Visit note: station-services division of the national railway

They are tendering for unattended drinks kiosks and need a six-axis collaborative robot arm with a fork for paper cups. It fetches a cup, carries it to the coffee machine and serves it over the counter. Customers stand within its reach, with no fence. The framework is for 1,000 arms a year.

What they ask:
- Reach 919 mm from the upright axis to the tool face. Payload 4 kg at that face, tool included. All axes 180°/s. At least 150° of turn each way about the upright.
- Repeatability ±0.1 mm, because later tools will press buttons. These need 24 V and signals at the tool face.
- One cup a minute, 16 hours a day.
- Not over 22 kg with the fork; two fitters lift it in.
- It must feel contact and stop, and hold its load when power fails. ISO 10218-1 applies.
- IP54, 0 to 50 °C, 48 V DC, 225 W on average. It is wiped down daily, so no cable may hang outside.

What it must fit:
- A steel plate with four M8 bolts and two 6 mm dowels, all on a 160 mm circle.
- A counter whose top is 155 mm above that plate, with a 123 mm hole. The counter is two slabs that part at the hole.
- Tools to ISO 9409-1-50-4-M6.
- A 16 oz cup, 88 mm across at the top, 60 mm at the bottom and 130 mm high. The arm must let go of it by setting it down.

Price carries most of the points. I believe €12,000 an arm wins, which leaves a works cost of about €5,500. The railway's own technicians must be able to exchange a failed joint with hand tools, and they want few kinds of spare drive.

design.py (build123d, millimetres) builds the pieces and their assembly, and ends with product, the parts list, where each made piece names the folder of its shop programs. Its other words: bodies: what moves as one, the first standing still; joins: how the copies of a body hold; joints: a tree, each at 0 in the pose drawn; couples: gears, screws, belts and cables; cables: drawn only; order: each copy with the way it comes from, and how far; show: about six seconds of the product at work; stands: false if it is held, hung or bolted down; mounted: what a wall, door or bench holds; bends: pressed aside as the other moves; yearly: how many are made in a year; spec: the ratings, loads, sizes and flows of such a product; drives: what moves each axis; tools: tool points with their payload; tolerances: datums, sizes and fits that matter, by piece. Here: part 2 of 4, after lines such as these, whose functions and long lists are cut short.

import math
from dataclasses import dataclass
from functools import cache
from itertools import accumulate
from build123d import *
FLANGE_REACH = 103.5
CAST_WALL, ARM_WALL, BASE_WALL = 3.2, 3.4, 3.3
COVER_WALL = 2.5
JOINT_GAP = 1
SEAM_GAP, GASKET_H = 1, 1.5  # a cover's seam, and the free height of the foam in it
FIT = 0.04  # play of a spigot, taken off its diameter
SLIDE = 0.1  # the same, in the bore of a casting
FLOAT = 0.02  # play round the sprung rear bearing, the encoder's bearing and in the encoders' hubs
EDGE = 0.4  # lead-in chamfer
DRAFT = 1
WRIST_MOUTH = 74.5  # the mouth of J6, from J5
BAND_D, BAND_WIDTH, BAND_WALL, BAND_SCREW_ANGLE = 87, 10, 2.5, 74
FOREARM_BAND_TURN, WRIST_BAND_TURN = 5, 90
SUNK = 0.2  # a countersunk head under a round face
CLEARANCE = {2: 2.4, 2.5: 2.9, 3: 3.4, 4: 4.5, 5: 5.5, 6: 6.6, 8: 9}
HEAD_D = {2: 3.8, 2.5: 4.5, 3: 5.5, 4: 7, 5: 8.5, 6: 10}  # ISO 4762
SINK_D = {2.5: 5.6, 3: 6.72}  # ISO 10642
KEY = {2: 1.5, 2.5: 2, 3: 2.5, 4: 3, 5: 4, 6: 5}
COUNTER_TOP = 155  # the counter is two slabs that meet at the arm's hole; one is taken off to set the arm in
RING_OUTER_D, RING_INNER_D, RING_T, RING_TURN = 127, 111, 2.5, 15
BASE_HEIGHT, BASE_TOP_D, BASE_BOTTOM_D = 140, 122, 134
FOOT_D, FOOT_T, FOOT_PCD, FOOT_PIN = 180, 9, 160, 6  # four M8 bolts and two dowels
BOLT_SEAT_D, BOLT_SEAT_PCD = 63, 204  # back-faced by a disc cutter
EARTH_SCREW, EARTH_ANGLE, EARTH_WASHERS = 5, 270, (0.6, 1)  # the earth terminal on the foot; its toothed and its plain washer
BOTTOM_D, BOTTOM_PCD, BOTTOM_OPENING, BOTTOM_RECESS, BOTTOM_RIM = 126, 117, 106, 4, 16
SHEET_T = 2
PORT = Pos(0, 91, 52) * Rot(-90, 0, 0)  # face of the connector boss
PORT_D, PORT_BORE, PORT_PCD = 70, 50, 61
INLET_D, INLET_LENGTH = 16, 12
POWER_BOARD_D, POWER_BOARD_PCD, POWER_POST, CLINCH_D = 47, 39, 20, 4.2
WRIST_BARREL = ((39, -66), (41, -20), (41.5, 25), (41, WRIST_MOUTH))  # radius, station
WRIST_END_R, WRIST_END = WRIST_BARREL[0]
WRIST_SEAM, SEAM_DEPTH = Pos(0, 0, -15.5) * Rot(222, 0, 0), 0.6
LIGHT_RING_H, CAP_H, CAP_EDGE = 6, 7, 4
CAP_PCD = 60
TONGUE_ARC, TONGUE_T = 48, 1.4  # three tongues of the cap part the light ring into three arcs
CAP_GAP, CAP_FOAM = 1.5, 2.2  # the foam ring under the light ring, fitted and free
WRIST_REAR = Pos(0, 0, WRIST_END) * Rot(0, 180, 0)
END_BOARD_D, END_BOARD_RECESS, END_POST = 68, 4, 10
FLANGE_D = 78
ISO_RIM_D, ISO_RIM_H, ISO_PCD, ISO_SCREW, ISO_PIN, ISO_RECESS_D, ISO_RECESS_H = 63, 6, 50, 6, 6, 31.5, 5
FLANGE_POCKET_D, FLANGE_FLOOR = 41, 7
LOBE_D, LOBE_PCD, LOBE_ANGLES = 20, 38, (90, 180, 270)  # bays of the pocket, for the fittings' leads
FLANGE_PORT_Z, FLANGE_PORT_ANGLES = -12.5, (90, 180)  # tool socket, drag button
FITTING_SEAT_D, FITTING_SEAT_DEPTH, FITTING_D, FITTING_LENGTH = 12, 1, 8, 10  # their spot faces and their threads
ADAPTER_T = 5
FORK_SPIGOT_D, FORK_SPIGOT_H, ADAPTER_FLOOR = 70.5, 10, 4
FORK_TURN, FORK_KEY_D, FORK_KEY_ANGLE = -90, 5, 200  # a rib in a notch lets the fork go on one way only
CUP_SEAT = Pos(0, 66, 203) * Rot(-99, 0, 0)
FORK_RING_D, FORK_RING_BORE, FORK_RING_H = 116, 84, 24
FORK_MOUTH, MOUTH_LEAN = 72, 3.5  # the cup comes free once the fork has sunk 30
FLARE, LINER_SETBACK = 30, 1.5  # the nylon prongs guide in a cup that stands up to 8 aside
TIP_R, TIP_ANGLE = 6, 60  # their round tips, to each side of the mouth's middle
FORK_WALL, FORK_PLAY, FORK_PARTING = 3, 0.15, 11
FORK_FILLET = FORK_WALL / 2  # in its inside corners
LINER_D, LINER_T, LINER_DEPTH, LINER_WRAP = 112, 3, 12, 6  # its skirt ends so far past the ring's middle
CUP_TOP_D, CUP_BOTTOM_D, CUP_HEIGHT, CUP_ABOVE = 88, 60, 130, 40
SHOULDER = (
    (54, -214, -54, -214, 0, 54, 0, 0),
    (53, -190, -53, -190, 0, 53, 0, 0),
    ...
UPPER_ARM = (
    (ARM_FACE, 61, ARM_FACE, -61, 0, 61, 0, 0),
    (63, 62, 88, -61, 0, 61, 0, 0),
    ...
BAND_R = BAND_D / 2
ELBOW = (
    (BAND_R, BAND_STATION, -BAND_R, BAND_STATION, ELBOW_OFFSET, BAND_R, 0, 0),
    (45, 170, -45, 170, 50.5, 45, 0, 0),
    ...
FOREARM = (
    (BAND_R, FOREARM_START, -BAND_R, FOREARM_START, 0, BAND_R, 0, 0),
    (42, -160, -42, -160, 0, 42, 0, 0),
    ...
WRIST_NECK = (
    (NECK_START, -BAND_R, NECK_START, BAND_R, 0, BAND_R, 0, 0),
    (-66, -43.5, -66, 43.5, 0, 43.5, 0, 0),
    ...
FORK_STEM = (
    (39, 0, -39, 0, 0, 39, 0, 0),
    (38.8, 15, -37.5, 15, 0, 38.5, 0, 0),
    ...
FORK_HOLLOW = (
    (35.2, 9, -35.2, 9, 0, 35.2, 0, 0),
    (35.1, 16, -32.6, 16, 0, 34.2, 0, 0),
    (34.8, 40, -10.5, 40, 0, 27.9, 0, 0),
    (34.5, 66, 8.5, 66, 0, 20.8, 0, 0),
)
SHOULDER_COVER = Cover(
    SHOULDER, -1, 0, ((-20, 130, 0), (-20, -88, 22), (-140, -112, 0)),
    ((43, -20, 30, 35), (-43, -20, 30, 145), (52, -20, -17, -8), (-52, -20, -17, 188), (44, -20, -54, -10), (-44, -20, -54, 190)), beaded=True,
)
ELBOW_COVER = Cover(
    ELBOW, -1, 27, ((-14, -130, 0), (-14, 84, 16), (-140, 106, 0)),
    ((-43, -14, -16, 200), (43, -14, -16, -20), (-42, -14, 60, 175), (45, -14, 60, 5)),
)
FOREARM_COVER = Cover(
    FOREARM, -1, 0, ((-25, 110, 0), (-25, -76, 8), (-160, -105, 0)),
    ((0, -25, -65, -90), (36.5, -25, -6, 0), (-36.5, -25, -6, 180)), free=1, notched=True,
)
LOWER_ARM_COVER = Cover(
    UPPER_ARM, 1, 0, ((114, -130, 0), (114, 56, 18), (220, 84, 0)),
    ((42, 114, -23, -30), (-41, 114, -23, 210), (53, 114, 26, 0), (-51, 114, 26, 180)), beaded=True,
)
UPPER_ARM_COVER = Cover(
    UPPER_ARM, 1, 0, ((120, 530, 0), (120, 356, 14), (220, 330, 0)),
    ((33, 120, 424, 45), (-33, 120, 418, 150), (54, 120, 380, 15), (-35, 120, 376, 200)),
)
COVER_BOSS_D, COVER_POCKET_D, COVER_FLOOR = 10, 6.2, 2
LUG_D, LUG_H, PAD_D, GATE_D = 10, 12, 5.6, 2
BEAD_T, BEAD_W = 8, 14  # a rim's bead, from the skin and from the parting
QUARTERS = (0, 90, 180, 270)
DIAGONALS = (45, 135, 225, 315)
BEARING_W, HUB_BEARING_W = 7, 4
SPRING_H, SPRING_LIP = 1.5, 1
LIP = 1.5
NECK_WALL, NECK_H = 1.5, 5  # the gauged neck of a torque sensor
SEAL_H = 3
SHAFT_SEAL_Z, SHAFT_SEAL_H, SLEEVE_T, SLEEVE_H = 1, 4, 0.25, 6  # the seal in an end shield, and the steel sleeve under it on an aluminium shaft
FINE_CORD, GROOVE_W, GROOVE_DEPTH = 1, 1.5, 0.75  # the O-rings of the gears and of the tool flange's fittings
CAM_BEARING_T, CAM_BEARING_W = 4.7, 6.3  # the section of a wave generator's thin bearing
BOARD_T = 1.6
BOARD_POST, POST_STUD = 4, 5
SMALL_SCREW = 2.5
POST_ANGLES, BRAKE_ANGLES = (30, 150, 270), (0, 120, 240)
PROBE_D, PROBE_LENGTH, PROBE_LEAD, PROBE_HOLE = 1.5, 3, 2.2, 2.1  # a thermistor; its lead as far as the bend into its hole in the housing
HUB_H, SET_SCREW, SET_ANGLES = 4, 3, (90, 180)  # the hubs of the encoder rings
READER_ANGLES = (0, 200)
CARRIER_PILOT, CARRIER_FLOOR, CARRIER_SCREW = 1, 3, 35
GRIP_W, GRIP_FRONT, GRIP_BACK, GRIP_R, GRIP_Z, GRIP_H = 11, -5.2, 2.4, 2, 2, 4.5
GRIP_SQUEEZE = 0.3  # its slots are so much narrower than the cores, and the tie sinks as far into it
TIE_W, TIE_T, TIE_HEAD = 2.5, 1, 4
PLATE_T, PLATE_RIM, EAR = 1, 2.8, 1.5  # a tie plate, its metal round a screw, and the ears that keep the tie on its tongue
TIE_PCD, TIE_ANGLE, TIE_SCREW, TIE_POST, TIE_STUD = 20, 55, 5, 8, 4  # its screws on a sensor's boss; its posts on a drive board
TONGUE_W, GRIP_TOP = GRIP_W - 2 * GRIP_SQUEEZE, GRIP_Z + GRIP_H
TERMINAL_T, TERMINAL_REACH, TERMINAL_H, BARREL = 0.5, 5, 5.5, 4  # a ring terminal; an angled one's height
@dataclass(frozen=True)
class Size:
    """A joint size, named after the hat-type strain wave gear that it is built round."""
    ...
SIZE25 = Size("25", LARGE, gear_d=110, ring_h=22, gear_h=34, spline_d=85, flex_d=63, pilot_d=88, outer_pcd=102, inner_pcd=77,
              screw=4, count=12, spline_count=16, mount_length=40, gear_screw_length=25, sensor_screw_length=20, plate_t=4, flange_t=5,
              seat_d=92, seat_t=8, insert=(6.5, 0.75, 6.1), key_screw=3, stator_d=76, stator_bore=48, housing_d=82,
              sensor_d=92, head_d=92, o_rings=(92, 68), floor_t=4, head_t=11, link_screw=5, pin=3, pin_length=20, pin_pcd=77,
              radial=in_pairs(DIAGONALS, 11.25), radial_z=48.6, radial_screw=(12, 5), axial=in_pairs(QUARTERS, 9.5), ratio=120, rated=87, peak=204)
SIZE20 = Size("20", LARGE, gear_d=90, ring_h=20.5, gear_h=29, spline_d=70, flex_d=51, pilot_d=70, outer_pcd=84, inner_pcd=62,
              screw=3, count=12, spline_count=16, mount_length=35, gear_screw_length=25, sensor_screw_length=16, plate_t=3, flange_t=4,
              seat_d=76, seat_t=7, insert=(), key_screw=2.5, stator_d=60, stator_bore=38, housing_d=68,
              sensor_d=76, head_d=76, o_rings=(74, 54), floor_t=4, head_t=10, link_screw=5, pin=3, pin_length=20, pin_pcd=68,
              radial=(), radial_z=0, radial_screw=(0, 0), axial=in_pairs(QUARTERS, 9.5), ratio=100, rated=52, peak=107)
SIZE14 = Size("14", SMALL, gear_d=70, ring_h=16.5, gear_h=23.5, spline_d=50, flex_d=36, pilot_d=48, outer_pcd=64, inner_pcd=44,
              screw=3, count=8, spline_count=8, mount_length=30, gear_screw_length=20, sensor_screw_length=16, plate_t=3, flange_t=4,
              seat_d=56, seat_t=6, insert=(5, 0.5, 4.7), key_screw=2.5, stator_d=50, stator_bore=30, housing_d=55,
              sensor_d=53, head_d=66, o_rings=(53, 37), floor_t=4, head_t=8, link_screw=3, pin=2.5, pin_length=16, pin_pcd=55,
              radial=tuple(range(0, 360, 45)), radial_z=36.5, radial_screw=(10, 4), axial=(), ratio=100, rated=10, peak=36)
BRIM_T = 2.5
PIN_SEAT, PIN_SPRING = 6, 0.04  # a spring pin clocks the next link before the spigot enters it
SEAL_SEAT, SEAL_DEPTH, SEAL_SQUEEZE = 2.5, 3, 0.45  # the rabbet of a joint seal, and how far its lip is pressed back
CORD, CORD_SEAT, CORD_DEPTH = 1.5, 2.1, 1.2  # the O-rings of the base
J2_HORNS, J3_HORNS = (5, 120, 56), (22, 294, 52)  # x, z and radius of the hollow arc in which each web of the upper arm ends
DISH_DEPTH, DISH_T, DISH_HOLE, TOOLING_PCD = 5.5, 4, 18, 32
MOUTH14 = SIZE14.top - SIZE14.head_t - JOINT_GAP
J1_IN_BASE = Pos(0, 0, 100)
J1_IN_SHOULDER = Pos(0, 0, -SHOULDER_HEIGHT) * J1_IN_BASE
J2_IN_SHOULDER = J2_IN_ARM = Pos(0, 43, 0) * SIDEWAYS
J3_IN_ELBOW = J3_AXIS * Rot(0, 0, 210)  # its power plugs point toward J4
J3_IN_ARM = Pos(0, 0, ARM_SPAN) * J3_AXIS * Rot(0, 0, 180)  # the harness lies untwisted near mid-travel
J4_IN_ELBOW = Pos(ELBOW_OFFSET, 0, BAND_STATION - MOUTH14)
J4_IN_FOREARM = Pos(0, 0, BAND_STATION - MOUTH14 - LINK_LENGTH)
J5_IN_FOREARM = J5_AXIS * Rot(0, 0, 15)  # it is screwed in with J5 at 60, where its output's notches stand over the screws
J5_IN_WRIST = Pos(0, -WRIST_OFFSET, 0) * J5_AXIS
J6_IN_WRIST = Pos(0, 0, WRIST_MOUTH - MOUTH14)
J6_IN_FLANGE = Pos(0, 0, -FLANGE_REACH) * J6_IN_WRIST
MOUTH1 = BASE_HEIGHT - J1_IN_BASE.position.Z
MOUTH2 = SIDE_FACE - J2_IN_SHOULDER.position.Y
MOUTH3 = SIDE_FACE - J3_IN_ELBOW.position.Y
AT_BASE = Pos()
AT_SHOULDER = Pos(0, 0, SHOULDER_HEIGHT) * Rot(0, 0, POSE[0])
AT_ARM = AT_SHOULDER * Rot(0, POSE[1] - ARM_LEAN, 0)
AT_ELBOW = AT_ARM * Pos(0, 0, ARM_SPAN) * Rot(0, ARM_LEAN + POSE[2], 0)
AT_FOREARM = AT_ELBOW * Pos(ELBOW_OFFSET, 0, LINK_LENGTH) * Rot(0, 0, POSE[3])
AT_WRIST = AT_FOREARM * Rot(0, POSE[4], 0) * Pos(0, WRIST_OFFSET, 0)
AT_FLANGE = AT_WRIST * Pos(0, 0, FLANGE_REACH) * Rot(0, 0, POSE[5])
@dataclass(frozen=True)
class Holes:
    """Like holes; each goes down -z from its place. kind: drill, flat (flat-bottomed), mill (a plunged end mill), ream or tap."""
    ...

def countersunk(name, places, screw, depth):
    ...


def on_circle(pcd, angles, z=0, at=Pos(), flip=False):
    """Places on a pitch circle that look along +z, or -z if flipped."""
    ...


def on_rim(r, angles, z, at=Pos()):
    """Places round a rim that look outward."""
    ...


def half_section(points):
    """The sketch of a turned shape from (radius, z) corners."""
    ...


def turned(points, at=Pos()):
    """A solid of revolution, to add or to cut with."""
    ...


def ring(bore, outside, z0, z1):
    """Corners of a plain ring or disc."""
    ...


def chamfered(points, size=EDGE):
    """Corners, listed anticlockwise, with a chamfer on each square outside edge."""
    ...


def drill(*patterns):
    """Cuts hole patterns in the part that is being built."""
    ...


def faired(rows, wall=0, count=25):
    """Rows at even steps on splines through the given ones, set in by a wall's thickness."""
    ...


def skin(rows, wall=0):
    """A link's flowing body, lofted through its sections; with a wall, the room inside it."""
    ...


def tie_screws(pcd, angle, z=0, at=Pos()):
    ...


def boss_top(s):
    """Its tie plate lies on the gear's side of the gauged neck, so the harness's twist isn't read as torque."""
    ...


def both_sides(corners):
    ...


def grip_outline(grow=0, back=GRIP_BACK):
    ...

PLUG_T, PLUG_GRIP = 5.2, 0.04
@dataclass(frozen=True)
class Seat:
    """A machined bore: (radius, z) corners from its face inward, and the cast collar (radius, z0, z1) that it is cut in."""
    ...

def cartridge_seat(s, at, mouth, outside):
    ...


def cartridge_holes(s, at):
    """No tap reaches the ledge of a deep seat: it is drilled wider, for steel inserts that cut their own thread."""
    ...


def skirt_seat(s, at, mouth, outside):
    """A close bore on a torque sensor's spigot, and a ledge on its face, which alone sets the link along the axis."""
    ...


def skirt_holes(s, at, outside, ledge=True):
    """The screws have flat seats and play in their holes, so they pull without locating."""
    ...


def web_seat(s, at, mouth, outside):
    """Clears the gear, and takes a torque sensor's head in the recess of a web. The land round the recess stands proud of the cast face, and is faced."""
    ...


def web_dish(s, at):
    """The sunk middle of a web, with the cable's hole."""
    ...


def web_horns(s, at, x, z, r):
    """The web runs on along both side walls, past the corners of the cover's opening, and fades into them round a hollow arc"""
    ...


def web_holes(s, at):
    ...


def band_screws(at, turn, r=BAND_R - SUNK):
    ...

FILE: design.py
def band_recess(at):
    return turned(ring(BAND_D - 2 * BAND_WALL, BAND_D + 10, MOUTH14, MOUTH14 + JOINT_GAP + BAND_WIDTH), at)


def banded_skirt_holes(at, turn):
    floor = BAND_R - BAND_WALL
    return [*skirt_holes(SIZE14, at, floor), Holes("band screws", band_screws(at, turn, floor), SMALL_SCREW, 4.5, "tap", above=1)]


# ================================================================ covers
def cover_outline(cover, gap):
    """The cover's side of its parting, seen from the side; gap moves the parting into the link."""
    (y0, z0, _), (y1, z1, radius), (y2, z2, _) = cover.edge
    dy, dz = -cover.side * gap, gap * math.copysign(1, z1 - z0)
    outline = Face(Wire.make_polygon([(-150, y0 + dy, z0), (-150, y1 + dy, z1 + dz), (-150, y2, z2 + dz), (-150, y2, z0)]))
    return outline.fillet_2d(radius + gap, [outline.vertices().sort_by_distance((-150, y1, z1))[0]])


def cover_side(cover, gap=0):
    return Solid.extrude(cover_outline(cover, gap), (300, 0, 0)).moved(Rot(0, cover.turn, 0))


def cover_pads(cover, lift=0):
    """Where the cover's screws pass its parting: z the way it comes off, x toward the nearest wall."""
    ways = [(Vector(x, y, z), Vector(1, 0, 0).rotate(Axis.Y, -a)) for x, y, z, a in cover.screws]
    return [Rot(0, cover.turn, 0) * Plane(at, x_dir=way, z_dir=(0, cover.side, 0)).location * Pos(0, 0, lift) for at, way in ways]


def lug(d, z0, z1, taper=0, reach=18):
    """A round-nosed rib from a screw to the wall."""
    with BuildPart() as rib:
        with BuildSketch(Plane.XY.offset(z0)):
            with Locations((reach / 2, 0)):
                SlotCenterToCenter(reach, d)
        extrude(amount=z1 - z0, taper=taper)
    return rib.part


def cover_lugs(cover):
    return [at * lug(LUG_D, -LUG_H, 14) for at in cover_pads(cover)]


def rim_bead(cover):
    """Runs from the last two lugs round the end of the opening, whose corners take J1's torque when the arm is stretched out"""
    lugs = sum(z for _, _, z, _ in cover.screws[-2:]) / 2
    onward = Plane((0, 0, lugs), z_dir=(0, 0, cover.edge[1][1] - lugs))
    return cover_side(cover, BEAD_W).split(onward) - skin(cover.skin, BEAD_T)


def cover_holes(cover):
    return [Holes("cover screws", cover_pads(cover, -SEAM_GAP), 3, 6.5, "tap")]


def cover_gate(cover):
    """The mould fills through a rib beside one boss, clear of the gasket and of the link."""
    return cover_pads(cover)[cover.free - 1] * Pos(-LUG_D / 2 - GATE_D, 0, 0)


def cover_room(cover):
    """The hollow side of a cover, with its screw bosses."""
    rib, boss = lug(COVER_BOSS_D, -3, 70, -DRAFT), turned([(0, -3), (COVER_BOSS_D / 2, -3), (COVER_BOSS_D / 2 + 0.5, 25), (0, 25)])
    bosses = [at * (boss if k < cover.free else rib) for k, at in enumerate(cover_pads(cover))]
    return skin(cover.skin, COVER_WALL).cut(*bosses).cut(cover_gate(cover) * lug(GATE_D, -3, 50, -DRAFT / 2, reach=3))


def cover_pockets(cover):
    """Recess and hole of each screw."""
    hole, pocket, slope = CLEARANCE[3] / 2, COVER_POCKET_D / 2, math.tan(math.radians(DRAFT))
    corners = [(0, -SEAM_GAP), (hole, -SEAM_GAP), (hole + 0.05, COVER_FLOOR), (pocket, COVER_FLOOR), (pocket + 70 * slope, 70), (0, 70)]
    notch = lug(COVER_POCKET_D, COVER_FLOOR, 70, -DRAFT) + turned([*corners[:3], (0, COVER_FLOOR)])
    return [at * (notch if cover.notched and k >= cover.free else turned(corners)) for k, at in enumerate(cover_pads(cover))]


def cover_feet(cover):
    """Each boss reaches across the seam, so that its screw clamps on the link and not on the foam."""
    return [turned(ring(0, d, -SEAM_GAP, 0.5), at) for d, at in (*((PAD_D, pad) for pad in cover_pads(cover)), (GATE_D - 0.1, cover_gate(cover)))]


def make_cover(cover):
    with BuildPart() as shell:
        add(skin(cover.skin))
        add(cover_side(cover), mode=Mode.INTERSECT)
        add(cover_room(cover), mode=Mode.SUBTRACT)
        add(cover_feet(cover))
        add(cover_pockets(cover), mode=Mode.SUBTRACT)
    return shell.part


def make_gasket(cover):
    """The bead of foam on a link's milled rim, at its free height"""
    with BuildPart() as bead:
        add(cover_side(cover, SEAM_GAP))
        add(cover_side(cover, SEAM_GAP - GASKET_H), mode=Mode.SUBTRACT)
        add(skin(cover.skin, 0.3), mode=Mode.INTERSECT)
        add(skin(cover.skin, COVER_WALL - 0.3), mode=Mode.SUBTRACT)
    return bead.part


# ================================================================ cast links
@dataclass
class Casting:
    outside: Solid
    inside: Solid
    seats: list
    holes: list
    covers: tuple = ()
    lugs: tuple = ()
    recesses: tuple = ()
    dishes: tuple = ()

    def room(self):
        """The cored hollow, less the collars of the seats and the lugs."""
        room = self.inside
        for bead in (rim_bead(cover) for cover in self.covers if cover.beaded):
            room = room.cut(bead)
        for seat in self.seats:
            for r, z0, z1 in seat.collars:
                room = room.cut(turned(ring(0, 2 * r, z0, z1), seat.at * Rot(0, 0, 10)))
        for rib in (*self.lugs, *(rib for cover in self.covers for rib in cover_lugs(cover))):
            room = room.cut(rib)
        for dish in self.dishes:
            room = room.fuse(dish)
        return room


def machined(casting):
    with BuildPart() as link:
        add(casting.outside)
        for cover in casting.covers:
            add(cover_side(cover, SEAM_GAP), mode=Mode.SUBTRACT)
        add(casting.room(), mode=Mode.SUBTRACT)
        for seat in casting.seats:
            add(turned([(0, seat.bore[0][1]), *seat.bore, (0, seat.bore[-1][1])], seat.at), mode=Mode.SUBTRACT)
        for recess in casting.recesses:
            add(recess, mode=Mode.SUBTRACT)
        drill(*casting.holes)
    return link.part


def cord_rabbet(r, z, way):
    return [(r + CORD_SEAT, z), (r + CORD_SEAT, z + way * CORD_DEPTH), (r, z + way * CORD_DEPTH)]


def base_casting():  # under the counter
    top, bottom, foot = BASE_TOP_D / 2, BASE_BOTTOM_D / 2, FOOT_D / 2
    with BuildPart() as outside:
        with BuildSketch(Plane.XZ) as section:
            Polygon((0, 0), (foot, 0), (foot, FOOT_T + 1.2), (bottom, FOOT_T + 2.5), (top, 100), (top, BASE_HEIGHT), (0, BASE_HEIGHT), align=None)
            fillet(section.vertices().filter_by_position(Axis.Y, FOOT_T, FOOT_T + 3), 3)
        revolve(axis=Axis.Z)
        add(turned(ring(0, PORT_D, -50, 0), PORT))
    inside = turned([(0, 0), (bottom - BASE_WALL, 0), (bottom - BASE_WALL, FOOT_T + 2), (top - BASE_WALL, 100), (0, 100)])
    plate, opening = BOTTOM_D / 2 + 0.5, BOTTOM_OPENING / 2
    seats = [
        cartridge_seat(SIZE25, J1_IN_BASE, MOUTH1, top),
        Seat(Pos(), [(plate, 0), (plate, BOTTOM_RECESS), *cord_rabbet(opening, BOTTOM_RECESS, 1), (opening, BOTTOM_RIM + 1)], [(bottom, -1, BOTTOM_RIM)], foot),
        Seat(PORT, [*cord_rabbet(PORT_BORE / 2, 0, -1), (PORT_BORE / 2, -40)], [], PORT_D / 2),
    ]
    holes = [
        *cartridge_holes(SIZE25, J1_IN_BASE),
        Holes("bolt seats", on_circle(BOLT_SEAT_PCD, (*DIAGONALS, EARTH_ANGLE), FOOT_T + 3), BOLT_SEAT_D, 3, "flat"),
        Holes("foot bolts", on_circle(FOOT_PCD, DIAGONALS, flip=True), CLEARANCE[8], FOOT_T, through=True),
        Holes("earth screw", on_circle(FOOT_PCD, [EARTH_ANGLE], flip=True), EARTH_SCREW, FOOT_T, "tap", True),
        Holes("foot dowels", on_circle(FOOT_PCD, (0, 180), flip=True), FOOT_PIN, FOOT_T + 2.5, "ream", True),
        Holes("bottom plate screws", on_circle(BOTTOM_PCD, DIAGONALS, BOTTOM_RECESS, flip=True), 3, 7, "tap"),
        Holes("connector plate screws", on_circle(PORT_PCD, DIAGONALS, 0, PORT), 3, 7, "tap"),
    ]
    return Casting(outside.part, inside, seats, holes)


def shoulder_casting():
    foot, mouth = SHOULDER[0][5], SHOULDER[-1][5]
    seats = [cartridge_seat(SIZE25, J2_IN_SHOULDER, MOUTH2, mouth), skirt_seat(SIZE25, J1_IN_SHOULDER, MOUTH1, foot)]
    holes = [*cartridge_holes(SIZE25, J2_IN_SHOULDER), *skirt_holes(SIZE25, J1_IN_SHOULDER, foot), *cover_holes(SHOULDER_COVER)]
    return Casting(skin(SHOULDER), skin(SHOULDER, BASE_WALL), seats, holes, (SHOULDER_COVER,))


def upper_arm_casting():
    seats = [web_seat(SIZE25, J2_IN_ARM, MOUTH2, UPPER_ARM[0][5]), web_seat(SIZE20, J3_IN_ARM, MOUTH3, UPPER_ARM[-1][5])]
    holes = [*web_holes(SIZE25, J2_IN_ARM), *web_holes(SIZE20, J3_IN_ARM), *cover_holes(LOWER_ARM_COVER), *cover_holes(UPPER_ARM_COVER)]
    return Casting(skin(UPPER_ARM), skin(UPPER_ARM, ARM_WALL), seats, holes, (LOWER_ARM_COVER, UPPER_ARM_COVER),
                   lugs=(web_horns(SIZE25, J2_IN_ARM, *J2_HORNS), web_horns(SIZE20, J3_IN_ARM, *J3_HORNS)),
                   dishes=(web_dish(SIZE25, J2_IN_ARM), web_dish(SIZE20, J3_IN_ARM)))


def elbow_casting():
    seats = [cartridge_seat(SIZE20, J3_IN_ELBOW, MOUTH3, ELBOW[-1][5]), cartridge_seat(SIZE14, J4_IN_ELBOW, MOUTH14, BAND_R)]
    holes = [*cartridge_holes(SIZE20, J3_IN_ELBOW), *cartridge_holes(SIZE14, J4_IN_ELBOW), *cover_holes(ELBOW_COVER)]
    return Casting(skin(ELBOW), skin(ELBOW, CAST_WALL), seats, holes, (ELBOW_COVER,))


def forearm_casting():
    seats = [cartridge_seat(SIZE14, J5_IN_FOREARM, MOUTH14, BAND_R), skirt_seat(SIZE14, J4_IN_FOREARM, MOUTH14, BAND_R)]
    holes = [*cartridge_holes(SIZE14, J5_IN_FOREARM), *banded_skirt_holes(J4_IN_FOREARM, FOREARM_BAND_TURN), *cover_holes(FOREARM_COVER)]
    return Casting(skin(FOREARM), skin(FOREARM, CAST_WALL), seats, holes, (FOREARM_COVER,), recesses=(band_recess(J4_IN_FOREARM),))


def wrist_barrel(wall):
    with BuildPart() as barrel:
        with BuildSketch(Plane.YZ):
            with BuildLine():
                side = Spline(*((r - wall, z) for r, z in WRIST_BARREL))
                Polyline(side @ 1, (0, WRIST_MOUTH), (0, WRIST_END), side @ 0)
            make_face()
        revolve(axis=Axis.Z)
        add(skin(WRIST_NECK, wall))
    return barrel.part


def wrist_casting():
    bore, floor = WRIST_END_R - COVER_WALL - 0.1, WRIST_END + END_BOARD_RECESS
    posts = on_circle(CAP_PCD, POST_ANGLES, -END_BOARD_RECESS, WRIST_REAR)
    seats = [
        cartridge_seat(SIZE14, J6_IN_WRIST, MOUTH14, WRIST_BARREL[-1][0]),
        skirt_seat(SIZE14, J5_IN_WRIST, MOUTH14, BAND_R),
        Seat(Pos(), [(bore, WRIST_END), (bore, floor)], [], WRIST_END_R),
    ]
    holes = [*cartridge_holes(SIZE14, J6_IN_WRIST), *banded_skirt_holes(J5_IN_WRIST, WRIST_BAND_TURN), Holes("end board posts", posts, 3, 7, "tap")]
    lugs = tuple(at * lug(LUG_D, -LUG_H, END_BOARD_RECESS + 1) for at in posts)
    seam = turned(ring(0, 2 * BAND_D, 0, SEAM_GAP), WRIST_SEAM) - wrist_barrel(SEAM_DEPTH)
    return Casting(wrist_barrel(0), wrist_barrel(CAST_WALL), seats, holes, lugs=lugs, recesses=(band_recess(J5_IN_WRIST), seam))


def make_base():
    return machined(base_casting())


def make_shoulder_housing():
    return machined(shoulder_casting())


def make_upper_arm():
    return machined(upper_arm_casting())


def make_elbow_housing():
    return machined(elbow_casting())


def make_forearm():
    return machined(forearm_casting())


def make_wrist_housing():
    return machined(wrist_casting())


# ================================================================ mouldings, plates and the tool
def make_shoulder_cover():
    return make_cover(SHOULDER_COVER)


def make_elbow_cover():
    return make_cover(ELBOW_COVER)


def make_forearm_cover():
    return make_cover(FOREARM_COVER)


def make_lower_arm_cover():
    return make_cover(LOWER_ARM_COVER)


def make_upper_arm_cover():
    return make_cover(UPPER_ARM_COVER)


def half_ring(corners):
    """Half of a turned shape, about +x, that leaves a seam to the other half."""
    with BuildPart() as half:
        revolve(half_section(corners).rotate(Axis.Z, -89.8), Axis.Z, 179.6)
    return half.part


def band_profile():
    inner, edge = BAND_R - BAND_WALL, BAND_WIDTH / 2 - 0.2
    return [(inner, -edge), (BAND_R, -edge), (BAND_R - 0.12, edge), (inner + 0.12, edge)]


def band_holes():
    return [countersunk("screw holes", on_rim(BAND_R - SUNK, (-BAND_SCREW_ANGLE, BAND_SCREW_ANGLE), 0), SMALL_SCREW, BAND_WALL + 0.5)]


@cache
def make_band():
    """Half of the band that hides a circle of radial screws."""
    with BuildPart() as band:
        add(half_ring(band_profile()))
        drill(*band_holes())
    return band.part


def counter_ring_profile():
    skirt, depth, inner, outer = BASE_TOP_D / 2, COUNTER_TOP - BASE_HEIGHT, RING_INNER_D / 2, RING_OUTER_D / 2
    return [(skirt - 2.2, -depth), (skirt - 0.3, -depth), (skirt, -RING_T), (outer, -RING_T), (outer, -1), (outer - 1, 0),
            (inner + 0.1, 0), (inner, -RING_T), (skirt - 2.5, -RING_T)]


@cache
def make_counter_ring():
    """Half of the ring that edges the hole in the counter; its skirt lines the hole"""
    return half_ring(counter_ring_profile())


def light_ring_profile():
    r, lip = WRIST_END_R, WRIST_END_R - COVER_WALL - 0.3
    return [(lip - 1.1, -LIP), (lip - 0.05, -LIP), (lip, CAP_GAP), (r, CAP_GAP), (r - 0.1, LIGHT_RING_H), (lip, LIGHT_RING_H),
            (lip - 0.05, LIGHT_RING_H + LIP), (lip - 1.25, LIGHT_RING_H + LIP)]


def cap_tongues(play=0):
    """They reach over the light ring beside the cap's screws, and narrow toward their tips."""
    r, slope = WRIST_END_R - 0.1, (LIGHT_RING_H - CAP_GAP) * math.tan(math.radians(DRAFT))
    sections = []
    for z, inset in ((LIGHT_RING_H, -play), (CAP_GAP, slope - play)):
        half = TONGUE_ARC / 2 - math.degrees(4 * inset / r)
        arcs = [Edge.make_circle(radius, Plane.XY.offset(z), -half, half) for radius in (r - TONGUE_T + inset, r - inset + 4 * play)]
        sections.append(Wire([*arcs, *(Edge.make_line(arcs[0] @ k, arcs[1] @ k) for k in (0, 1))]))
    return [Rot(0, 0, a) * Solid.make_loft(sections, ruled=True) for a in POST_ANGLES]


def make_light_ring():
    with BuildPart() as diffuser:
        revolve(half_section(light_ring_profile()), Axis.Z)
        add(cap_tongues(play=0.1), mode=Mode.SUBTRACT)
    return diffuser.part


CAP_SEAT = END_POST + BOARD_T - END_BOARD_RECESS  # tops of the end board's posts


def make_wrist_cap():
    top, r = LIGHT_RING_H + CAP_H, WRIST_END_R - 0.1
    with BuildPart() as cap:
        for wall, mode in ((0, Mode.ADD), (COVER_WALL, Mode.SUBTRACT)):
            with BuildSketch(Plane.XZ) as section:
                Polygon((0, LIGHT_RING_H), (r - wall, LIGHT_RING_H), (r - wall - 0.2, top - wall), (0, top - wall), align=None)
                fillet(section.vertices().sort_by_distance((r, top))[0], CAP_EDGE - wall)
            revolve(axis=Axis.Z, mode=mode)
        for z, d, height, mode in ((CAP_SEAT, 9, top - COVER_WALL - CAP_SEAT + 0.5, Mode.ADD), (CAP_SEAT, CLEARANCE[3], COVER_FLOOR, Mode.SUBTRACT),
                                   (CAP_SEAT + COVER_FLOOR, COVER_POCKET_D, CAP_H, Mode.SUBTRACT)):
            with BuildSketch(Plane.XY.offset(z)):
                with PolarLocations(CAP_PCD / 2, len(POST_ANGLES), POST_ANGLES[0]):
                    Circle(d / 2)
            extrude(amount=height, taper=-DRAFT, mode=mode)
        add(cap_tongues())
    return cap.part


def make_bottom_plate():
    with BuildPart() as plate:
        with BuildSketch():
            Circle(BOTTOM_D / 2)
            with PolarLocations(BOTTOM_PCD / 2, len(DIAGONALS), DIAGONALS[0]):
                Circle(CLEARANCE[3] / 2, mode=Mode.SUBTRACT)
        extrude(amount=SHEET_T)
    return plate.part


def make_connector_plate():
    with BuildPart() as plate:
        with BuildSketch():
            Circle(PORT_D / 2)
            Circle(INLET_D / 2 + 0.15, mode=Mode.SUBTRACT)
            with PolarLocations(PORT_PCD / 2, len(DIAGONALS), DIAGONALS[0]):
                Circle(CLEARANCE[3] / 2, mode=Mode.SUBTRACT)
            with PolarLocations(POWER_BOARD_PCD / 2, len(POST_ANGLES), POST_ANGLES[0]):
                Circle(CLINCH_D / 2, mode=Mode.SUBTRACT)
        extrude(amount=SHEET_T)
    return plate.part


def tool_flange_profile():
    back, bore = WRIST_MOUTH + JOINT_GAP - FLANGE_REACH, SIZE14.head_d / 2
    ledge, pocket, recess = back + SIZE14.head_t, FLANGE_POCKET_D / 2, ISO_RECESS_D / 2
    return chamfered([(bore, back), (FLANGE_D / 2, back), (FLANGE_D / 2, -ISO_RIM_H), (ISO_RIM_D / 2, -ISO_RIM_H), (ISO_RIM_D / 2, 0), (recess, 0),
                      (recess, -ISO_RECESS_H), (0, -ISO_RECESS_H), (0, -FLANGE_FLOOR), (pocket, -FLANGE_FLOOR), (pocket, ledge), (bore, ledge)])


FLANGE_PORTS = on_rim(FLANGE_D / 2 - FITTING_SEAT_DEPTH, FLANGE_PORT_ANGLES, FLANGE_PORT_Z)


def tool_flange_holes():
    ledge = J6_IN_FLANGE.position.Z + SIZE14.top
    return [
        Holes("tool screws", on_circle(ISO_PCD, DIAGONALS), ISO_SCREW, 10, "tap"),
        Holes("tool dowel", on_circle(ISO_PCD, [0]), ISO_PIN, 7, "ream"),
        *skirt_holes(SIZE14, J6_IN_FLANGE, FLANGE_D / 2, ledge=False),
        Holes("bays", on_circle(LOBE_PCD, LOBE_ANGLES, ledge, flip=True), LOBE_D, -FLANGE_FLOOR - ledge, "mill"),
        Holes("spot faces", FLANGE_PORTS, FITTING_SEAT_D, 0, "flat", above=FITTING_SEAT_DEPTH + 0.5),
        Holes("ports", FLANGE_PORTS, FITTING_D, (FLANGE_D - LOBE_PCD - LOBE_D) / 2, "tap", True),
    ]


def make_tool_flange():
    with BuildPart() as flange:
        revolve(half_section(tool_flange_profile()), Axis.Z)
        drill(*tool_flange_holes())
    return flange.part


def tool_adapter_profile():
    """Its back to ISO 9409-1-50-4-M6."""
    pilot, spigot, r, top = (ISO_RECESS_D - FIT) / 2, FORK_SPIGOT_D / 2, FLANGE_D / 2, ADAPTER_T + FORK_SPIGOT_H
    return chamfered([(13, 1 - ISO_RECESS_H), (pilot, 1 - ISO_RECESS_H), (pilot, 0), (r, 0), (r, ADAPTER_T), (spigot, ADAPTER_T), (spigot, top),
                      (spigot - 4.75, top), (spigot - 4.75, ADAPTER_FLOOR), (13, ADAPTER_FLOOR)])

def tool_adapter_holes():
    return [Holes("tool screws", on_circle(ISO_PCD, DIAGONALS, ADAPTER_FLOOR), CLEARANCE[ISO_SCREW], ADAPTER_FLOOR, through=True),
            Holes("dowel hole", on_circle(ISO_PCD, [0], ADAPTER_FLOOR), ISO_PIN + 0.2, ADAPTER_FLOOR, through=True),
            Holes("key notch", on_circle(FORK_SPIGOT_D, [FORK_KEY_ANGLE], ADAPTER_T + FORK_SPIGOT_H), FORK_KEY_D, FORK_SPIGOT_H, "mill"),
            Holes("fork screws", on_rim(FORK_SPIGOT_D / 2, QUARTERS, ADAPTER_T + FORK_SPIGOT_H / 2), 3, 5.2, "tap", True)]


def make_tool_adapter():
    with BuildPart() as adapter:
        revolve(half_section(tool_adapter_profile()), Axis.Z)
        drill(*tool_adapter_holes())
    return adapter.part


def cup_radius(z):
    """z: from the top of the fork's liner."""
    return (CUP_TOP_D - (CUP_TOP_D - CUP_BOTTOM_D) * (CUP_ABOVE - z) / CUP_HEIGHT) / 2


def fork_mouth(wall=0):
    """The ring's opening. It widens upward, for the mould's halves shut on its sides."""
    low, sections = -LINER_T - FORK_RING_H - 2, []
    for z in (low, 1):
        half = FORK_MOUTH / 2 + wall + (z - low) * math.tan(math.radians(MOUTH_LEAN))
        sections.append(Wire.make_polygon([(x, y, z) for x, y in both_sides([(half, 0), (half, -FORK_RING_D)])]))
    return Solid.make_loft(sections, ruled=True)


def fork_bore_radius(z):
    """A cone of 10 degrees, which leaves the mould along y though the ring stands 9 degrees aslant."""
    return FORK_RING_BORE / 2 + (z + LINER_T) * math.tan(math.radians(10))


def fork_opening(wall=0):
    low = -LINER_T - FORK_RING_H - 3
    bore = turned([(0, low), (fork_bore_radius(low) + wall, low), (fork_bore_radius(2) + wall, 2), (0, 2)], Rot(0, 0, -90))
    return CUP_SEAT * (bore + fork_mouth(wall))


def fork_outline(r):
    """The ring from above, set in to radius r: each prong ends in a round tip, from which a flare leads into the mouth."""
    out, tip = Vector(0, -1).rotate(Axis.Z, TIP_ANGLE), TIP_R + r - FORK_RING_D / 2
    centre = out * (r - tip)
    flare = centre - Vector(tip, 0).rotate(Axis.Z, FLARE)
    right = [out * r, centre - Vector(0, tip), flare, Vector(flare.X + flare.Y * math.tan(math.radians(FLARE)), 0)]
    left = [Vector(-p.X, p.Y) for p in right]
    prongs = [edge for side in (right, left) for edge in (Edge.make_three_point_arc(*side[:3]), Edge.make_line(*side[2:]))]
    return Wire([Edge.make_three_point_arc(left[0], (0, r), right[0]), *prongs, Edge.make_line(right[3], left[3])])


def fork_rim(*stations):
    """A loft through (radius, depth) outlines that lie under the ring's top along y."""
    top = CUP_SEAT * Pos(0, 0, -LINER_T)
    return Solid.make_loft([Pos(0, -depth, 0) * top * fork_outline(r) for r, depth in stations], ruled=True)


def fork_outside():
    r = FORK_RING_D / 2
    return fork_rim((r - 1.2, 0), (r - 0.2, 1.2), (r, FORK_PARTING), (r - 0.3, FORK_RING_H - 0.6), (r - 0.8, FORK_RING_H)) + skin(FORK_STEM)


def fork_channel():
    """Neck and ring are channels, open downward"""
    arches = []
    for y0, z, y1, _, _, half, _, _ in faired(FORK_STEM, FORK_WALL)[9:]:
        middle = (y0 + y1) / 2
        arch = Edge.make_ellipse(half, y0 - middle, Plane((0, middle, z)), 15, 165)
        feet = [arch @ 1, arch @ 1 + Vector(-0.4, -23), arch @ 0 + Vector(0.4, -23), arch @ 0]
        arches.append(Wire([arch, *Wire.make_polygon(feet, close=False).edges()]))
    bulkhead = Plane((0, FORK_HOLLOW[-1][0], FORK_HOLLOW[-1][1] + FORK_WALL)).rotated((DRAFT, 0, 0))
    r = FORK_RING_D / 2 - FORK_WALL
    with BuildPart() as neck:
        add(Solid.make_loft(arches).split(bulkhead))
        open_sides = neck.faces().sort_by(Axis.Y)[0].edges() + neck.faces().sort_by(Axis.Z)[-1].edges()
        fillet(neck.edges() - open_sides, FORK_FILLET)
        add(fork_opening(FORK_WALL + 2 * FORK_FILLET), mode=Mode.SUBTRACT)
    with BuildPart() as prongs:
        add(fork_rim((r - 0.3, FORK_WALL), (r + 0.2, FORK_RING_H + 1)))
        add(fork_opening(FORK_WALL), mode=Mode.SUBTRACT)
        fillet(prongs.faces().sort_by(Axis(CUP_SEAT))[-1].edges(), FORK_FILLET)
    return neck.part + prongs.part


def fork_hollow():
    """The socket for the adapter with its key, and the room behind it"""
    bore, depth, key = FORK_SPIGOT_D / 2 + FORK_PLAY, FORK_SPIGOT_H + 0.5, FORK_KEY_D / 2 - FORK_PLAY
    socket = turned([(0, -1), (bore + EDGE + 1, -1), (bore + 0.1, EDGE), (bore, depth), (0, depth)], Rot(0, 0, 45))
    rib = turned([(0, 1), (key - 0.8, 1), (key - 0.3, 2), (key, depth), (key + 0.3, 3 * depth), (0, 3 * depth)], *on_circle(FORK_SPIGOT_D, [FORK_KEY_ANGLE - FORK_TURN]))
    room = skin(FORK_HOLLOW)
    return socket + room.fillet(FORK_FILLET, room.faces().sort_by(Axis.Z)[-1].edges()) - rib


FORK_SCREWS = on_rim(FORK_STEM[0][5] - SUNK, QUARTERS, FORK_SPIGOT_H / 2)


def cup_fork_holes():
    return [Holes("fork screws", FORK_SCREWS, CLEARANCE[3], 4, through=True, above=2, sink=SINK_D[3])]


def make_cup_fork():
    with BuildPart() as fork:
        add(fork_outside())
        for room in (fork_opening(), fork_channel(), fork_hollow()):
            add(room, mode=Mode.SUBTRACT)
        drill(*cup_fork_holes())
    return fork.part


def fork_liner_profile():
    return [(cup_radius(-LINER_DEPTH), -LINER_DEPTH), (fork_bore_radius(-LINER_DEPTH) - 0.1, -LINER_DEPTH), (FORK_RING_BORE / 2 - 0.1, -LINER_T),
            (LINER_D / 2, -LINER_T), (LINER_D / 2 - 0.1, -1), (LINER_D / 2 - 1, 0), (cup_radius(0), 0)]


def make_fork_liner():
    with BuildPart() as liner:
        revolve(half_section(fork_liner_profile()), Axis.Z)
        add(fork_mouth(LINER_SETBACK), mode=Mode.SUBTRACT)
        extrude(Face(fork_outline(FORK_RING_D / 2 - LINER_SETBACK)), FORK_RING_H, both=True, mode=Mode.INTERSECT)
        with Locations((0, -LINER_WRAP, -LINER_T)):
            Box(LINER_D, LINER_D, LINER_DEPTH, align=(Align.CENTER, Align.MAX, Align.MAX), mode=Mode.SUBTRACT)
    return liner.part


# ================================================================ bought parts
def round_part(corners, *patterns):
    with BuildPart() as part:
        revolve(half_section(corners), Axis.Z)
        drill(*patterns)
    return part.part


@cache
def make_cap_screw(d, length):
    r, head = d / 2, HEAD_D[d] / 2
    with BuildPart() as screw:
        revolve(half_section(chamfered([(0, -length), (r, -length), (r, 0), (head, 0), (head, d), (0, d)], 0.2)), Axis.Z)
        with BuildSketch(Plane.XY.offset(d)):
            RegularPolygon(KEY[d] / 2, 6, major_radius=False)
        extrude(amount=-0.55 * d, mode=Mode.SUBTRACT)
    return screw.part


@cache
def make_countersunk_screw(d, length):
    r, head = d / 2, SINK_D[d] / 2
    with BuildPart() as screw:
        revolve(half_section([(0, -length), (r, -length), (r, r - head), (head, 0), (0, 0)]), Axis.Z)
        with BuildSketch():
            RegularPolygon(0.31 * d, 6, major_radius=False)
        extrude(amount=-0.4 * d, mode=Mode.SUBTRACT)
    return screw.part


@cache
def make_button_screw(d, length):
    r, head, height = d / 2, 0.94 * d, 0.55 * d
    with BuildPart() as screw:
        with BuildSketch(Plane.XZ):
            with BuildLine():
                outline = Polyline((0.4 * d, height), (0, height), (0, -length), (r, -length), (r, 0), (head, 0), (head, 0.2))
                RadiusArc(outline @ 1, outline @ 0, -1.2 * d)
            make_face()
        revolve(axis=Axis.Z)
        with BuildSketch(Plane.XY.offset(height)):
            RegularPolygon((KEY[d] - 0.5) / 2, 6, major_radius=False)
        extrude(amount=-0.35 * d, mode=Mode.SUBTRACT)
    return screw.part


@cache
def make_set_screw(d, length):
    with BuildPart() as screw:
        revolve(half_section([(0, -length), (d / 2 - 0.3, -length), (d / 2, 0.3 - length), (d / 2, 0), (0, 0)]), Axis.Z)
        with BuildSketch():
            RegularPolygon(0.26 * d, 6, major_radius=False)
        extrude(amount=-0.45 * d, mode=Mode.SUBTRACT)
    return screw.part


@cache
def make_dowel(d, length):
    return round_part(chamfered(ring(0, d, 0, length), d / 10))


@cache
def make_spring_pin(d, length):
    """ISO 8752, drawn a little wider than the hole that it springs against."""
    with BuildPart() as pin:
        revolve(half_section(chamfered(ring(0.6 * d, d + PIN_SPRING, 0, length), 0.2)), Axis.Z)
        Box(d, 0.2, 2 * length, align=(Align.MIN, Align.CENTER, Align.CENTER), mode=Mode.SUBTRACT)
    return pin.part


def post_socket(length):
    return min(length - 0.8, 7)


@cache
def make_post(d, length, stud=POST_STUD):
    """Hexagon standoff with a stud under it."""
    with BuildPart() as post:
        with BuildSketch():
            RegularPolygon(0.8 * d, 6, major_radius=False, rotation=30)
        extrude(amount=length)
        Cylinder(d / 2, stud, align=(Align.CENTER, Align.CENTER, Align.MAX))
        drill(Holes("thread", [Pos(0, 0, length)], d, post_socket(length), "flat"))
    return post.part


@cache
def make_bearing_ring(size, outer, width=BEARING_W):
    """The row of balls is one ridge of the inner ring; cage and seals aren't drawn"""
    bore, outside = size[0] / 2, size[1] / 2
    race, ball = bore + 0.32 * (outside - bore), 0.3 * (outside - bore)
    track = [(race, 0), (race, width / 2 - ball), (race + ball, width / 2), (race, width / 2 + ball), (race, width)]
    edge = outside if outer else bore
    return round_part([*track, (edge, width), (edge, 0)])


@cache
def make_wave_spring(c):
    return round_part(ring(c.rear[1] - 5, c.rear[1] - 0.3, c.back + SPRING_LIP, c.back + SPRING_LIP + SPRING_H))  # at its fitted height


def stator_slots(s):
    with BuildSketch(Plane.XY.offset(s.core.iron_top)) as slots:
        with PolarLocations((s.stator_d + s.stator_bore) / 4 - 1, 12):
            RectangleRounded((s.stator_d - s.stator_bore) / 2 - 5, s.stator_bore / 7, 1)
    return slots.sketch


@cache
def make_stator(s):
    c = s.core
    with BuildPart() as stator:
        revolve(half_section(ring(s.stator_bore, s.stator_d - FIT, c.iron_top - c.stack, c.iron_top)), Axis.Z)
        extrude(stator_slots(s), -c.stack, mode=Mode.SUBTRACT)
    return stator.part


@cache
def make_winding(s):
    c = s.core
    with BuildPart() as winding:
        extrude(stator_slots(s), -c.stack)
        for z in (c.iron_top, c.iron_top - c.stack - c.winding):
            revolve(half_section(chamfered(ring(s.stator_bore + 1, s.stator_d - 4, z, z + c.winding), 0.8)), Axis.Z)
        drill(Holes("the thermistor's bed in the end turns", [c.bead], PROBE_D, PROBE_LENGTH, "flat", above=PROBE_LEAD))
    return winding.part


@cache
def make_magnet_rotor(s):
    c, outside = s.core, s.stator_bore - 1
    with BuildPart() as rotor:
        with BuildSketch(Plane.XY.offset(c.iron_top)):
            Circle(outside / 2)
            Circle(c.magnet_seat / 2, mode=Mode.SUBTRACT)
            with PolarLocations(outside / 2, 14):  # gaps between the magnets
                Rectangle(3, 1, mode=Mode.SUBTRACT)
        extrude(amount=-c.stack)
    return rotor.part


def gear_holes(s):
    return [Holes("mounting holes", on_circle(s.outer_pcd, s.angles, s.ring_h), s.screw + 0.5, s.ring_h, through=True),
            Holes("gear screws", on_circle(s.outer_pcd, QUARTERS, s.ring_h), CLEARANCE[SMALL_SCREW], s.ring_h, through=True)]


@cache
def make_flexspline(s):
    """The thin hat; its teeth aren't drawn"""
    cup, rim, pilot, top = s.flex_d / 2, (s.gear_d - SLIDE) / 2, s.pilot_d / 2, s.gear_h - 1.5
    return round_part([(pilot, 0), (rim, 0), (rim, BRIM_T), (cup, BRIM_T), (cup, top), (cup - 0.5, top), (cup - 0.5, BRIM_T - 0.5),
                       (pilot, BRIM_T - 0.5)], *gear_holes(s))


def roller_track(s, play):
    r, z, roller = s.spline_d / 2 + 0.5 + play, (s.ring_h + BRIM_T) / 2, s.ring_h / 6
    return [(r, z - roller), (r + roller, z), (r, z + roller), (r, s.ring_h)]


@cache
def make_output_bearing_outer(s):
    track, rim = roller_track(s, 0.05), (s.gear_d - SLIDE) / 2
    sunk = Holes("counterbores", on_circle(s.outer_pcd, QUARTERS, s.ring_h), 4.8, s.ring_h - s.gear_screw_z, "flat")
    return round_part([(track[0][0], BRIM_T), (rim, BRIM_T), (rim, s.ring_h), *track[::-1]], *gear_holes(s), sunk)


@cache
def make_output_bearing_inner(s):
    """With its crossed rollers as one ridge"""
    track, bore = roller_track(s, 0), s.flex_d / 2 + 1
    return round_part([(bore, BRIM_T + 1), (track[0][0], BRIM_T + 1), *track, (bore, s.ring_h)], output_threads(s))


def output_threads(s):
    return Holes("output screws", on_circle(s.inner_pcd, s.spline_angles, s.ring_h), s.screw, s.screw + 3, "tap")


@cache
def make_circular_spline(s):
    screws = Holes("screw holes", on_circle(s.inner_pcd, s.spline_angles, s.gear_h), s.screw + 0.5, s.gear_h - s.ring_h, through=True)
    return round_part(ring(s.flex_d + 0.1, s.spline_d - FIT, s.ring_h, s.gear_h), screws)


@cache
def make_wave_generator(s):
    """The cam, ordered bored and drilled for the hollow shaft, with its thin ball bearing. The small cam is solid under the whole bearing:
    its hub takes the shaft's nose below it, and the screws' heads stand above it. Drawn round"""
    c, r, top = s.core, s.flex_d / 2 - 0.55, s.gear_h - 2
    web, hub, cam, foot = c.shaft_top + c.cam_web, c.nose[0] / 2, r - CAM_BEARING_T, c.shaft_top - 2
    screws = Holes("screw holes", on_circle(c.cam_pcd, QUARTERS, web), CLEARANCE[c.cam_screw], c.cam_web, through=True)
    dished = [(r, foot), (r, top), (cam, top), (cam, web)]
    solid = [(hub + 2, foot), (hub + 2, foot + 4), (cam, foot + 4), (cam, top - CAM_BEARING_W), (r, top - CAM_BEARING_W), (r, top)]
    return round_part([(hub, foot), *(dished if web < top else solid), (c.bore / 2, web), (c.bore / 2, c.shaft_top), (hub, c.shaft_top)], screws)


@cache
def make_shaft_seal(c):
    """Sits in the end shield, its lip toward the grease. The lip is drawn free; the shaft widens it."""
    rim, lip, top, back = c.nose[1] / 2, c.nose[0] / 2 - 0.2, SHAFT_SEAL_Z + SHAFT_SEAL_H, SHAFT_SEAL_Z
    return round_part([(lip + 1, back), (rim, back), (rim, top), (rim - 1, top), (rim - 1, back + 1), (lip + 1.6, back + 1),
                       (lip + 0.8, top - 0.4), (lip, top - 0.6)])


@cache
def make_grease_seal(c):
    """Sits in the motor shaft, its lip toward the grease. The lip is drawn free; the cable tube widens it by 0.5."""
    rim, lip, top, back = c.seal_d / 2, c.tube_d / 2 - 0.25, c.shaft_top - 0.2, c.shaft_top - SEAL_H - 0.2
    return round_part([(lip + 0.6, back), (rim, back), (rim, top), (rim - 0.8, top), (rim - 0.8, back + 0.8), (lip + 1, back + 0.8),
                       (lip + 0.5, top - 0.4), (lip, top - 0.6)])


@cache
def make_joint_seal(bore, s):
    """Its lip is drawn free; the next link's face presses it back."""
    r, rim, tip = bore / 2, s.gear_d / 2 + SEAL_SEAT, JOINT_GAP + SEAL_SQUEEZE
    return round_part([(r, -SEAL_DEPTH), (rim, -SEAL_DEPTH), (rim, -1), (r + 0.9, -1), (r + 2.6, tip), (r + 2.1, tip), (r, -1)])


@cache
def make_cable_tie():
    """Pulled tight round tongue and grip, and cut off at its head."""
    with BuildPart() as tie:
        for grow, mode in ((TIE_T, Mode.ADD), (0, Mode.SUBTRACT)):
            extrude(grip_outline(grow - GRIP_SQUEEZE, GRIP_BACK + PLATE_T + grow), TIE_W / 2, both=True, mode=mode)
        with Locations((TONGUE_W / 2 + GRIP_SQUEEZE, 0)):
            Box(TIE_HEAD, TIE_HEAD, TIE_HEAD, align=(Align.MIN, Align.CENTER, Align.CENTER))
    return tie.part


@cache
def make_ring_terminal(screw, core, angled):
    """Its crimped barrel lies along x, or stands up."""
    barrel = core + 0.8
    with BuildPart() as terminal:
        with BuildSketch():
            Circle(screw)
            Rectangle(TERMINAL_REACH + 1, core, align=(Align.MIN, Align.CENTER))
            Circle(screw / 2 + 0.1, mode=Mode.SUBTRACT)
        extrude(amount=TERMINAL_T)
        with BuildSketch(Plane((TERMINAL_REACH, 0, 0)) if angled else Plane((TERMINAL_REACH, 0, barrel / 2 + 0.1), z_dir=(1, 0, 0))):
            Circle(barrel / 2)
        extrude(amount=TERMINAL_H if angled else BARREL)
    return terminal.part


def plug_outline(plug, z, wall=0):
    with BuildSketch(Plane.XY.offset(z)) as outline:
        Rectangle(plug.width - 2 * wall, PLUG_T - 2 * wall)
        chamfer(outline.vertices().group_by(Axis.Y)[0], 1.2)  # the key
    return outline.sketch


@cache
def make_plug(plug):
    with BuildPart() as body:
        extrude(plug_outline(plug, plug.socket), plug.mated - plug.socket)
        extrude(plug_outline(plug, plug.socket, 0.7), -6)
    return body.part


@cache
def make_socket(plug):
    with BuildPart() as socket:
        extrude(plug_outline(plug, 0), plug.socket)
        extrude(plug_outline(plug, plug.socket, 0.7 + PLUG_GRIP / 2), -6, mode=Mode.SUBTRACT)
    return socket.part


@cache
def make_o_ring(bore, cord=CORD):
    with BuildPart() as o_ring:
        Torus((bore + cord) / 2, cord / 2)
    return o_ring.part


@cache
def make_gauge_bridge(s):
    """The strip of gauges in a sensor's neck, with its converter in a potted block."""
    outside = 2 * (s.neck_r - NECK_WALL) - FIT
    with BuildPart() as strip:
        revolve(half_section(ring(outside - 0.8, outside, s.neck_z + 0.5, s.head_z - 0.5)), Axis.Z)
        revolve(half_section(ring(outside - 7, outside, s.neck_z + 0.5, s.head_z - 0.5)).rotate(Axis.Z, 70), Axis.Z, 40)
    return strip.part


@cache
def make_thermistor():
    return round_part(chamfered(ring(0, PROBE_D, -PROBE_LENGTH, 0), 0.2))


@cache
def make_lead_sleeve(c):
    return round_part(ring(c.lead_hole - 0.5, c.lead_hole - FIT, 0, c.floor - c.back - CARRIER_PILOT))


def make_grommet():
    r = DISH_HOLE / 2
    return round_part(chamfered([(r - 2.5, -1.5), (r - 0.5, -1.5), (r + 0.6, 0), (r, 0), (r, DISH_T), (r + 2.5, DISH_T),
                                 (r + 2.5, DISH_T + 1.5), (r - 2.5, DISH_T + 1.5)], 0.6))


@cache
def make_ring(bore, outside, height):
    """A seal, a washer, a sleeve, a nut, a threaded insert or a clinch standoff."""
    return round_part(ring(bore, outside, 0, height))


@cache
def make_brake(c):
    """Magnet body with coil and springs, armature, three posts and back plate; drawn released."""
    disc = c.brake_h - 4
    with BuildPart() as brake:
        revolve(half_section(ring(c.rear[0] + 2, c.brake_d, 0, c.brake_h)), Axis.Z)
        revolve(half_section(ring(0, c.brake_d, disc - 0.1, disc + 2.1)), Axis.Z, mode=Mode.SUBTRACT)
        revolve(half_section(ring(c.brake_d - 1, c.brake_d, disc - 2.5, disc - 2.1)), Axis.Z, mode=Mode.SUBTRACT)
        with BuildSketch():
            with PolarLocations(c.brake_pcd / 2, len(BRAKE_ANGLES)):
                Circle(2.3)
        extrude(amount=c.brake_h)
        drill(Holes("screw holes", on_circle(c.brake_pcd, BRAKE_ANGLES, c.brake_h), CLEARANCE[SMALL_SCREW], c.brake_h, through=True))
    return brake.part


@cache
def make_brake_disc(c):
    with BuildPart() as disc:
        with BuildSketch(Plane.XY.offset(c.brake_h - 4)):
            Circle((c.brake_pcd - 5.5) / 2)
            with BuildSketch(mode=Mode.SUBTRACT):  # it slides on the shaft's two flats
                Circle(c.tail_d / 2)
                Rectangle(c.tail_flats, c.tail_d, mode=Mode.INTERSECT)
        extrude(amount=2)
    return disc.part


def motor_ring_threads(c):
    return Holes("set screws", on_rim(c.encoder_d / 2, SET_ANGLES, c.shoulder + HUB_H / 2), SMALL_SCREW, (c.encoder_d - c.ring_seat) / 2 + 0.2, "tap", True)


def output_ring_threads(c):
    return Holes("set screws", on_rim(c.tube_d / 2 + SET_SCREW, SET_ANGLES, c.track + HUB_H / 2), SMALL_SCREW, SET_SCREW + 0.2, "tap", True)


@cache
def make_motor_encoder_ring(c):
    """Its hub stops on the shaft's shoulder; its steel cup screens the output ring from its magnets."""
    bore, rim = c.ring_seat / 2, c.encoder_d / 2
    return round_part([(bore, c.shoulder), (rim, c.shoulder), (rim, c.track), (rim - 2.5, c.track), (rim - 2.5, c.tail_h), (bore, c.tail_h)], motor_ring_threads(c))


@cache
def make_output_encoder_ring(c):
    """Its hub stops on the cable tube's end, and runs in the carrier's bearing."""
    bore, way, rim, hub = (c.tube_d - FIT + FLOAT) / 2, c.tube_bore / 2, c.encoder_d / 2 - 4, c.tube_d / 2 + SET_SCREW
    journal, low, neck, top = (c.hub[0] - FLOAT / 2) / 2, c.tail_h + 1, c.tube_end + 0.4, c.hub_bearing + HUB_BEARING_W
    return round_part(chamfered([(bore, low), (rim, low), (rim, c.track), (hub, c.track), (hub, neck), (journal, neck), (journal, top), (way, top),
                                 (way, c.tube_end), (bore, c.tube_end)], 0.3), output_ring_threads(c))


@cache
def make_encoder_reader(c):
    """Centres between the carrier's legs. Two heads lie opposite each other over each ring, so that its run-out cancels."""
    with BuildPart() as reader:
        with BuildSketch():
            Circle((c.carrier_bore - SLIDE) / 2)
            Circle(c.tube_d / 2 + SET_SCREW + 0.5, mode=Mode.SUBTRACT)
            with Locations(*on_circle(c.reader_pcd, READER_ANGLES)):
                Circle(CLEARANCE[SMALL_SCREW] / 2, mode=Mode.SUBTRACT)
        extrude(amount=BOARD_T)
        split(bisect_by=Plane.XZ.offset(1 - c.floor_r))  # the flat lets the motor's plug pass
        with BuildSketch():
            for r, angle in ((c.encoder_d / 2 - 1.25, 90), (c.encoder_d / 2 - 5, 0)):
                with PolarLocations(r, 2, angle):
                    Rectangle(2.5, 4)
        extrude(amount=-1)
    return reader.part


@cache
def make_thermal_pad(c):
    """At its free thickness; the drive board presses it down by 0.5."""
    with BuildPart() as pad:
        Box(*c.pad, BOARD_POST + 0.5, align=(Align.CENTER, Align.CENTER, Align.MIN))
    return pad.part


def make_inlet():
    r = INLET_D / 2
    return round_part([(0, -INLET_LENGTH), (r, -INLET_LENGTH), (r, 0), (r + 3, 0), (r + 3, 3), (r + 1, 3), (r + 1, 12), (r - 1, 12), (r - 1, 4), (0, 4)])


def fitting_stem():
    """The thread, and the collar that shuts an O-ring in against the spot face."""
    r, groove = FITTING_D / 2, FITTING_D / 2 + 1.3 * FINE_CORD
    return [(0, -FITTING_LENGTH), (r, -FITTING_LENGTH), (r, GROOVE_DEPTH), (groove, GROOVE_DEPTH), (groove, 0), (groove + 0.5, 0), (groove + 0.5, 2.5)]


def make_tool_socket():
    return round_part([*fitting_stem(), (5, 2.5), (5, 4), (3.2, 4), (3.2, -1), (0, -1)])


def make_drag_button():
    return round_part([*fitting_stem(), (3.3, 2.5), (3, 3.5), (0, 3.5)])


def make_cup():
    """Cup and lid as one solid"""
    low, rim = CUP_ABOVE - CUP_HEIGHT, CUP_TOP_D / 2
    with BuildPart() as cup:
        revolve(half_section([(0, low), (cup_radius(low), low), (rim, CUP_ABOVE), (rim + 2, CUP_ABOVE), (rim + 2, CUP_ABOVE + 5), (rim - 3, CUP_ABOVE + 7),
                              (rim - 6, CUP_ABOVE + 15), (0, CUP_ABOVE + 15)]), Axis.Z)
    return cup.part


# ================================================================ where each copy sits
PLACES, PIECES, JOINS = {}, {}, []
BODIES = {"base": []}
LINKS = {"base": AT_BASE, "shoulder": AT_SHOULDER, "upper arm": AT_ARM, "elbow": AT_ELBOW, "forearm": AT_FOREARM, "wrist": AT_WRIST, "flange": AT_FLANGE}
WHITE, BLUE = "#f4f3f0 paint", "#8fc3e0 plastic"


@dataclass(frozen=True, eq=False)
class ArmJoint:
    name: str
    size: Size
    holder: str  # the link that holds the cartridge
    seat: Location
    driven: str  # the link on its output
    socket: Location
    mouth: float

    case = property(lambda j: LINKS[j.holder] * j.seat)
    output = property(lambda j: LINKS[j.driven] * j.socket)
    board = property(lambda j: j.case * j.size.core.rear_face * Pos(0, 0, j.size.core.board))
    board_tie = property(lambda j: j.board * Pos(0, 0, BOARD_T + TIE_POST + PLATE_T) * Rot(0, 180, 0))
    output_tie = property(lambda j: j.output * boss_top(j.size))
    board_tie_screws = property(lambda j: tie_screws(j.size.core.post_pcd, POST_ANGLES[0], BOARD_T + TIE_POST + PLATE_T, j.board))
    output_tie_screws = property(lambda j: tie_screws(TIE_PCD, 180 - TIE_ANGLE, PLATE_T, j.output_tie))
    board_terminal = property(lambda j: j.board_tie_screws[0] * Rot(0, 0, 189))
    output_terminal = property(lambda j: j.output_tie_screws[0] * Rot(0, 0, 80))
    rotor = property(lambda j: f"{j.name} rotor")
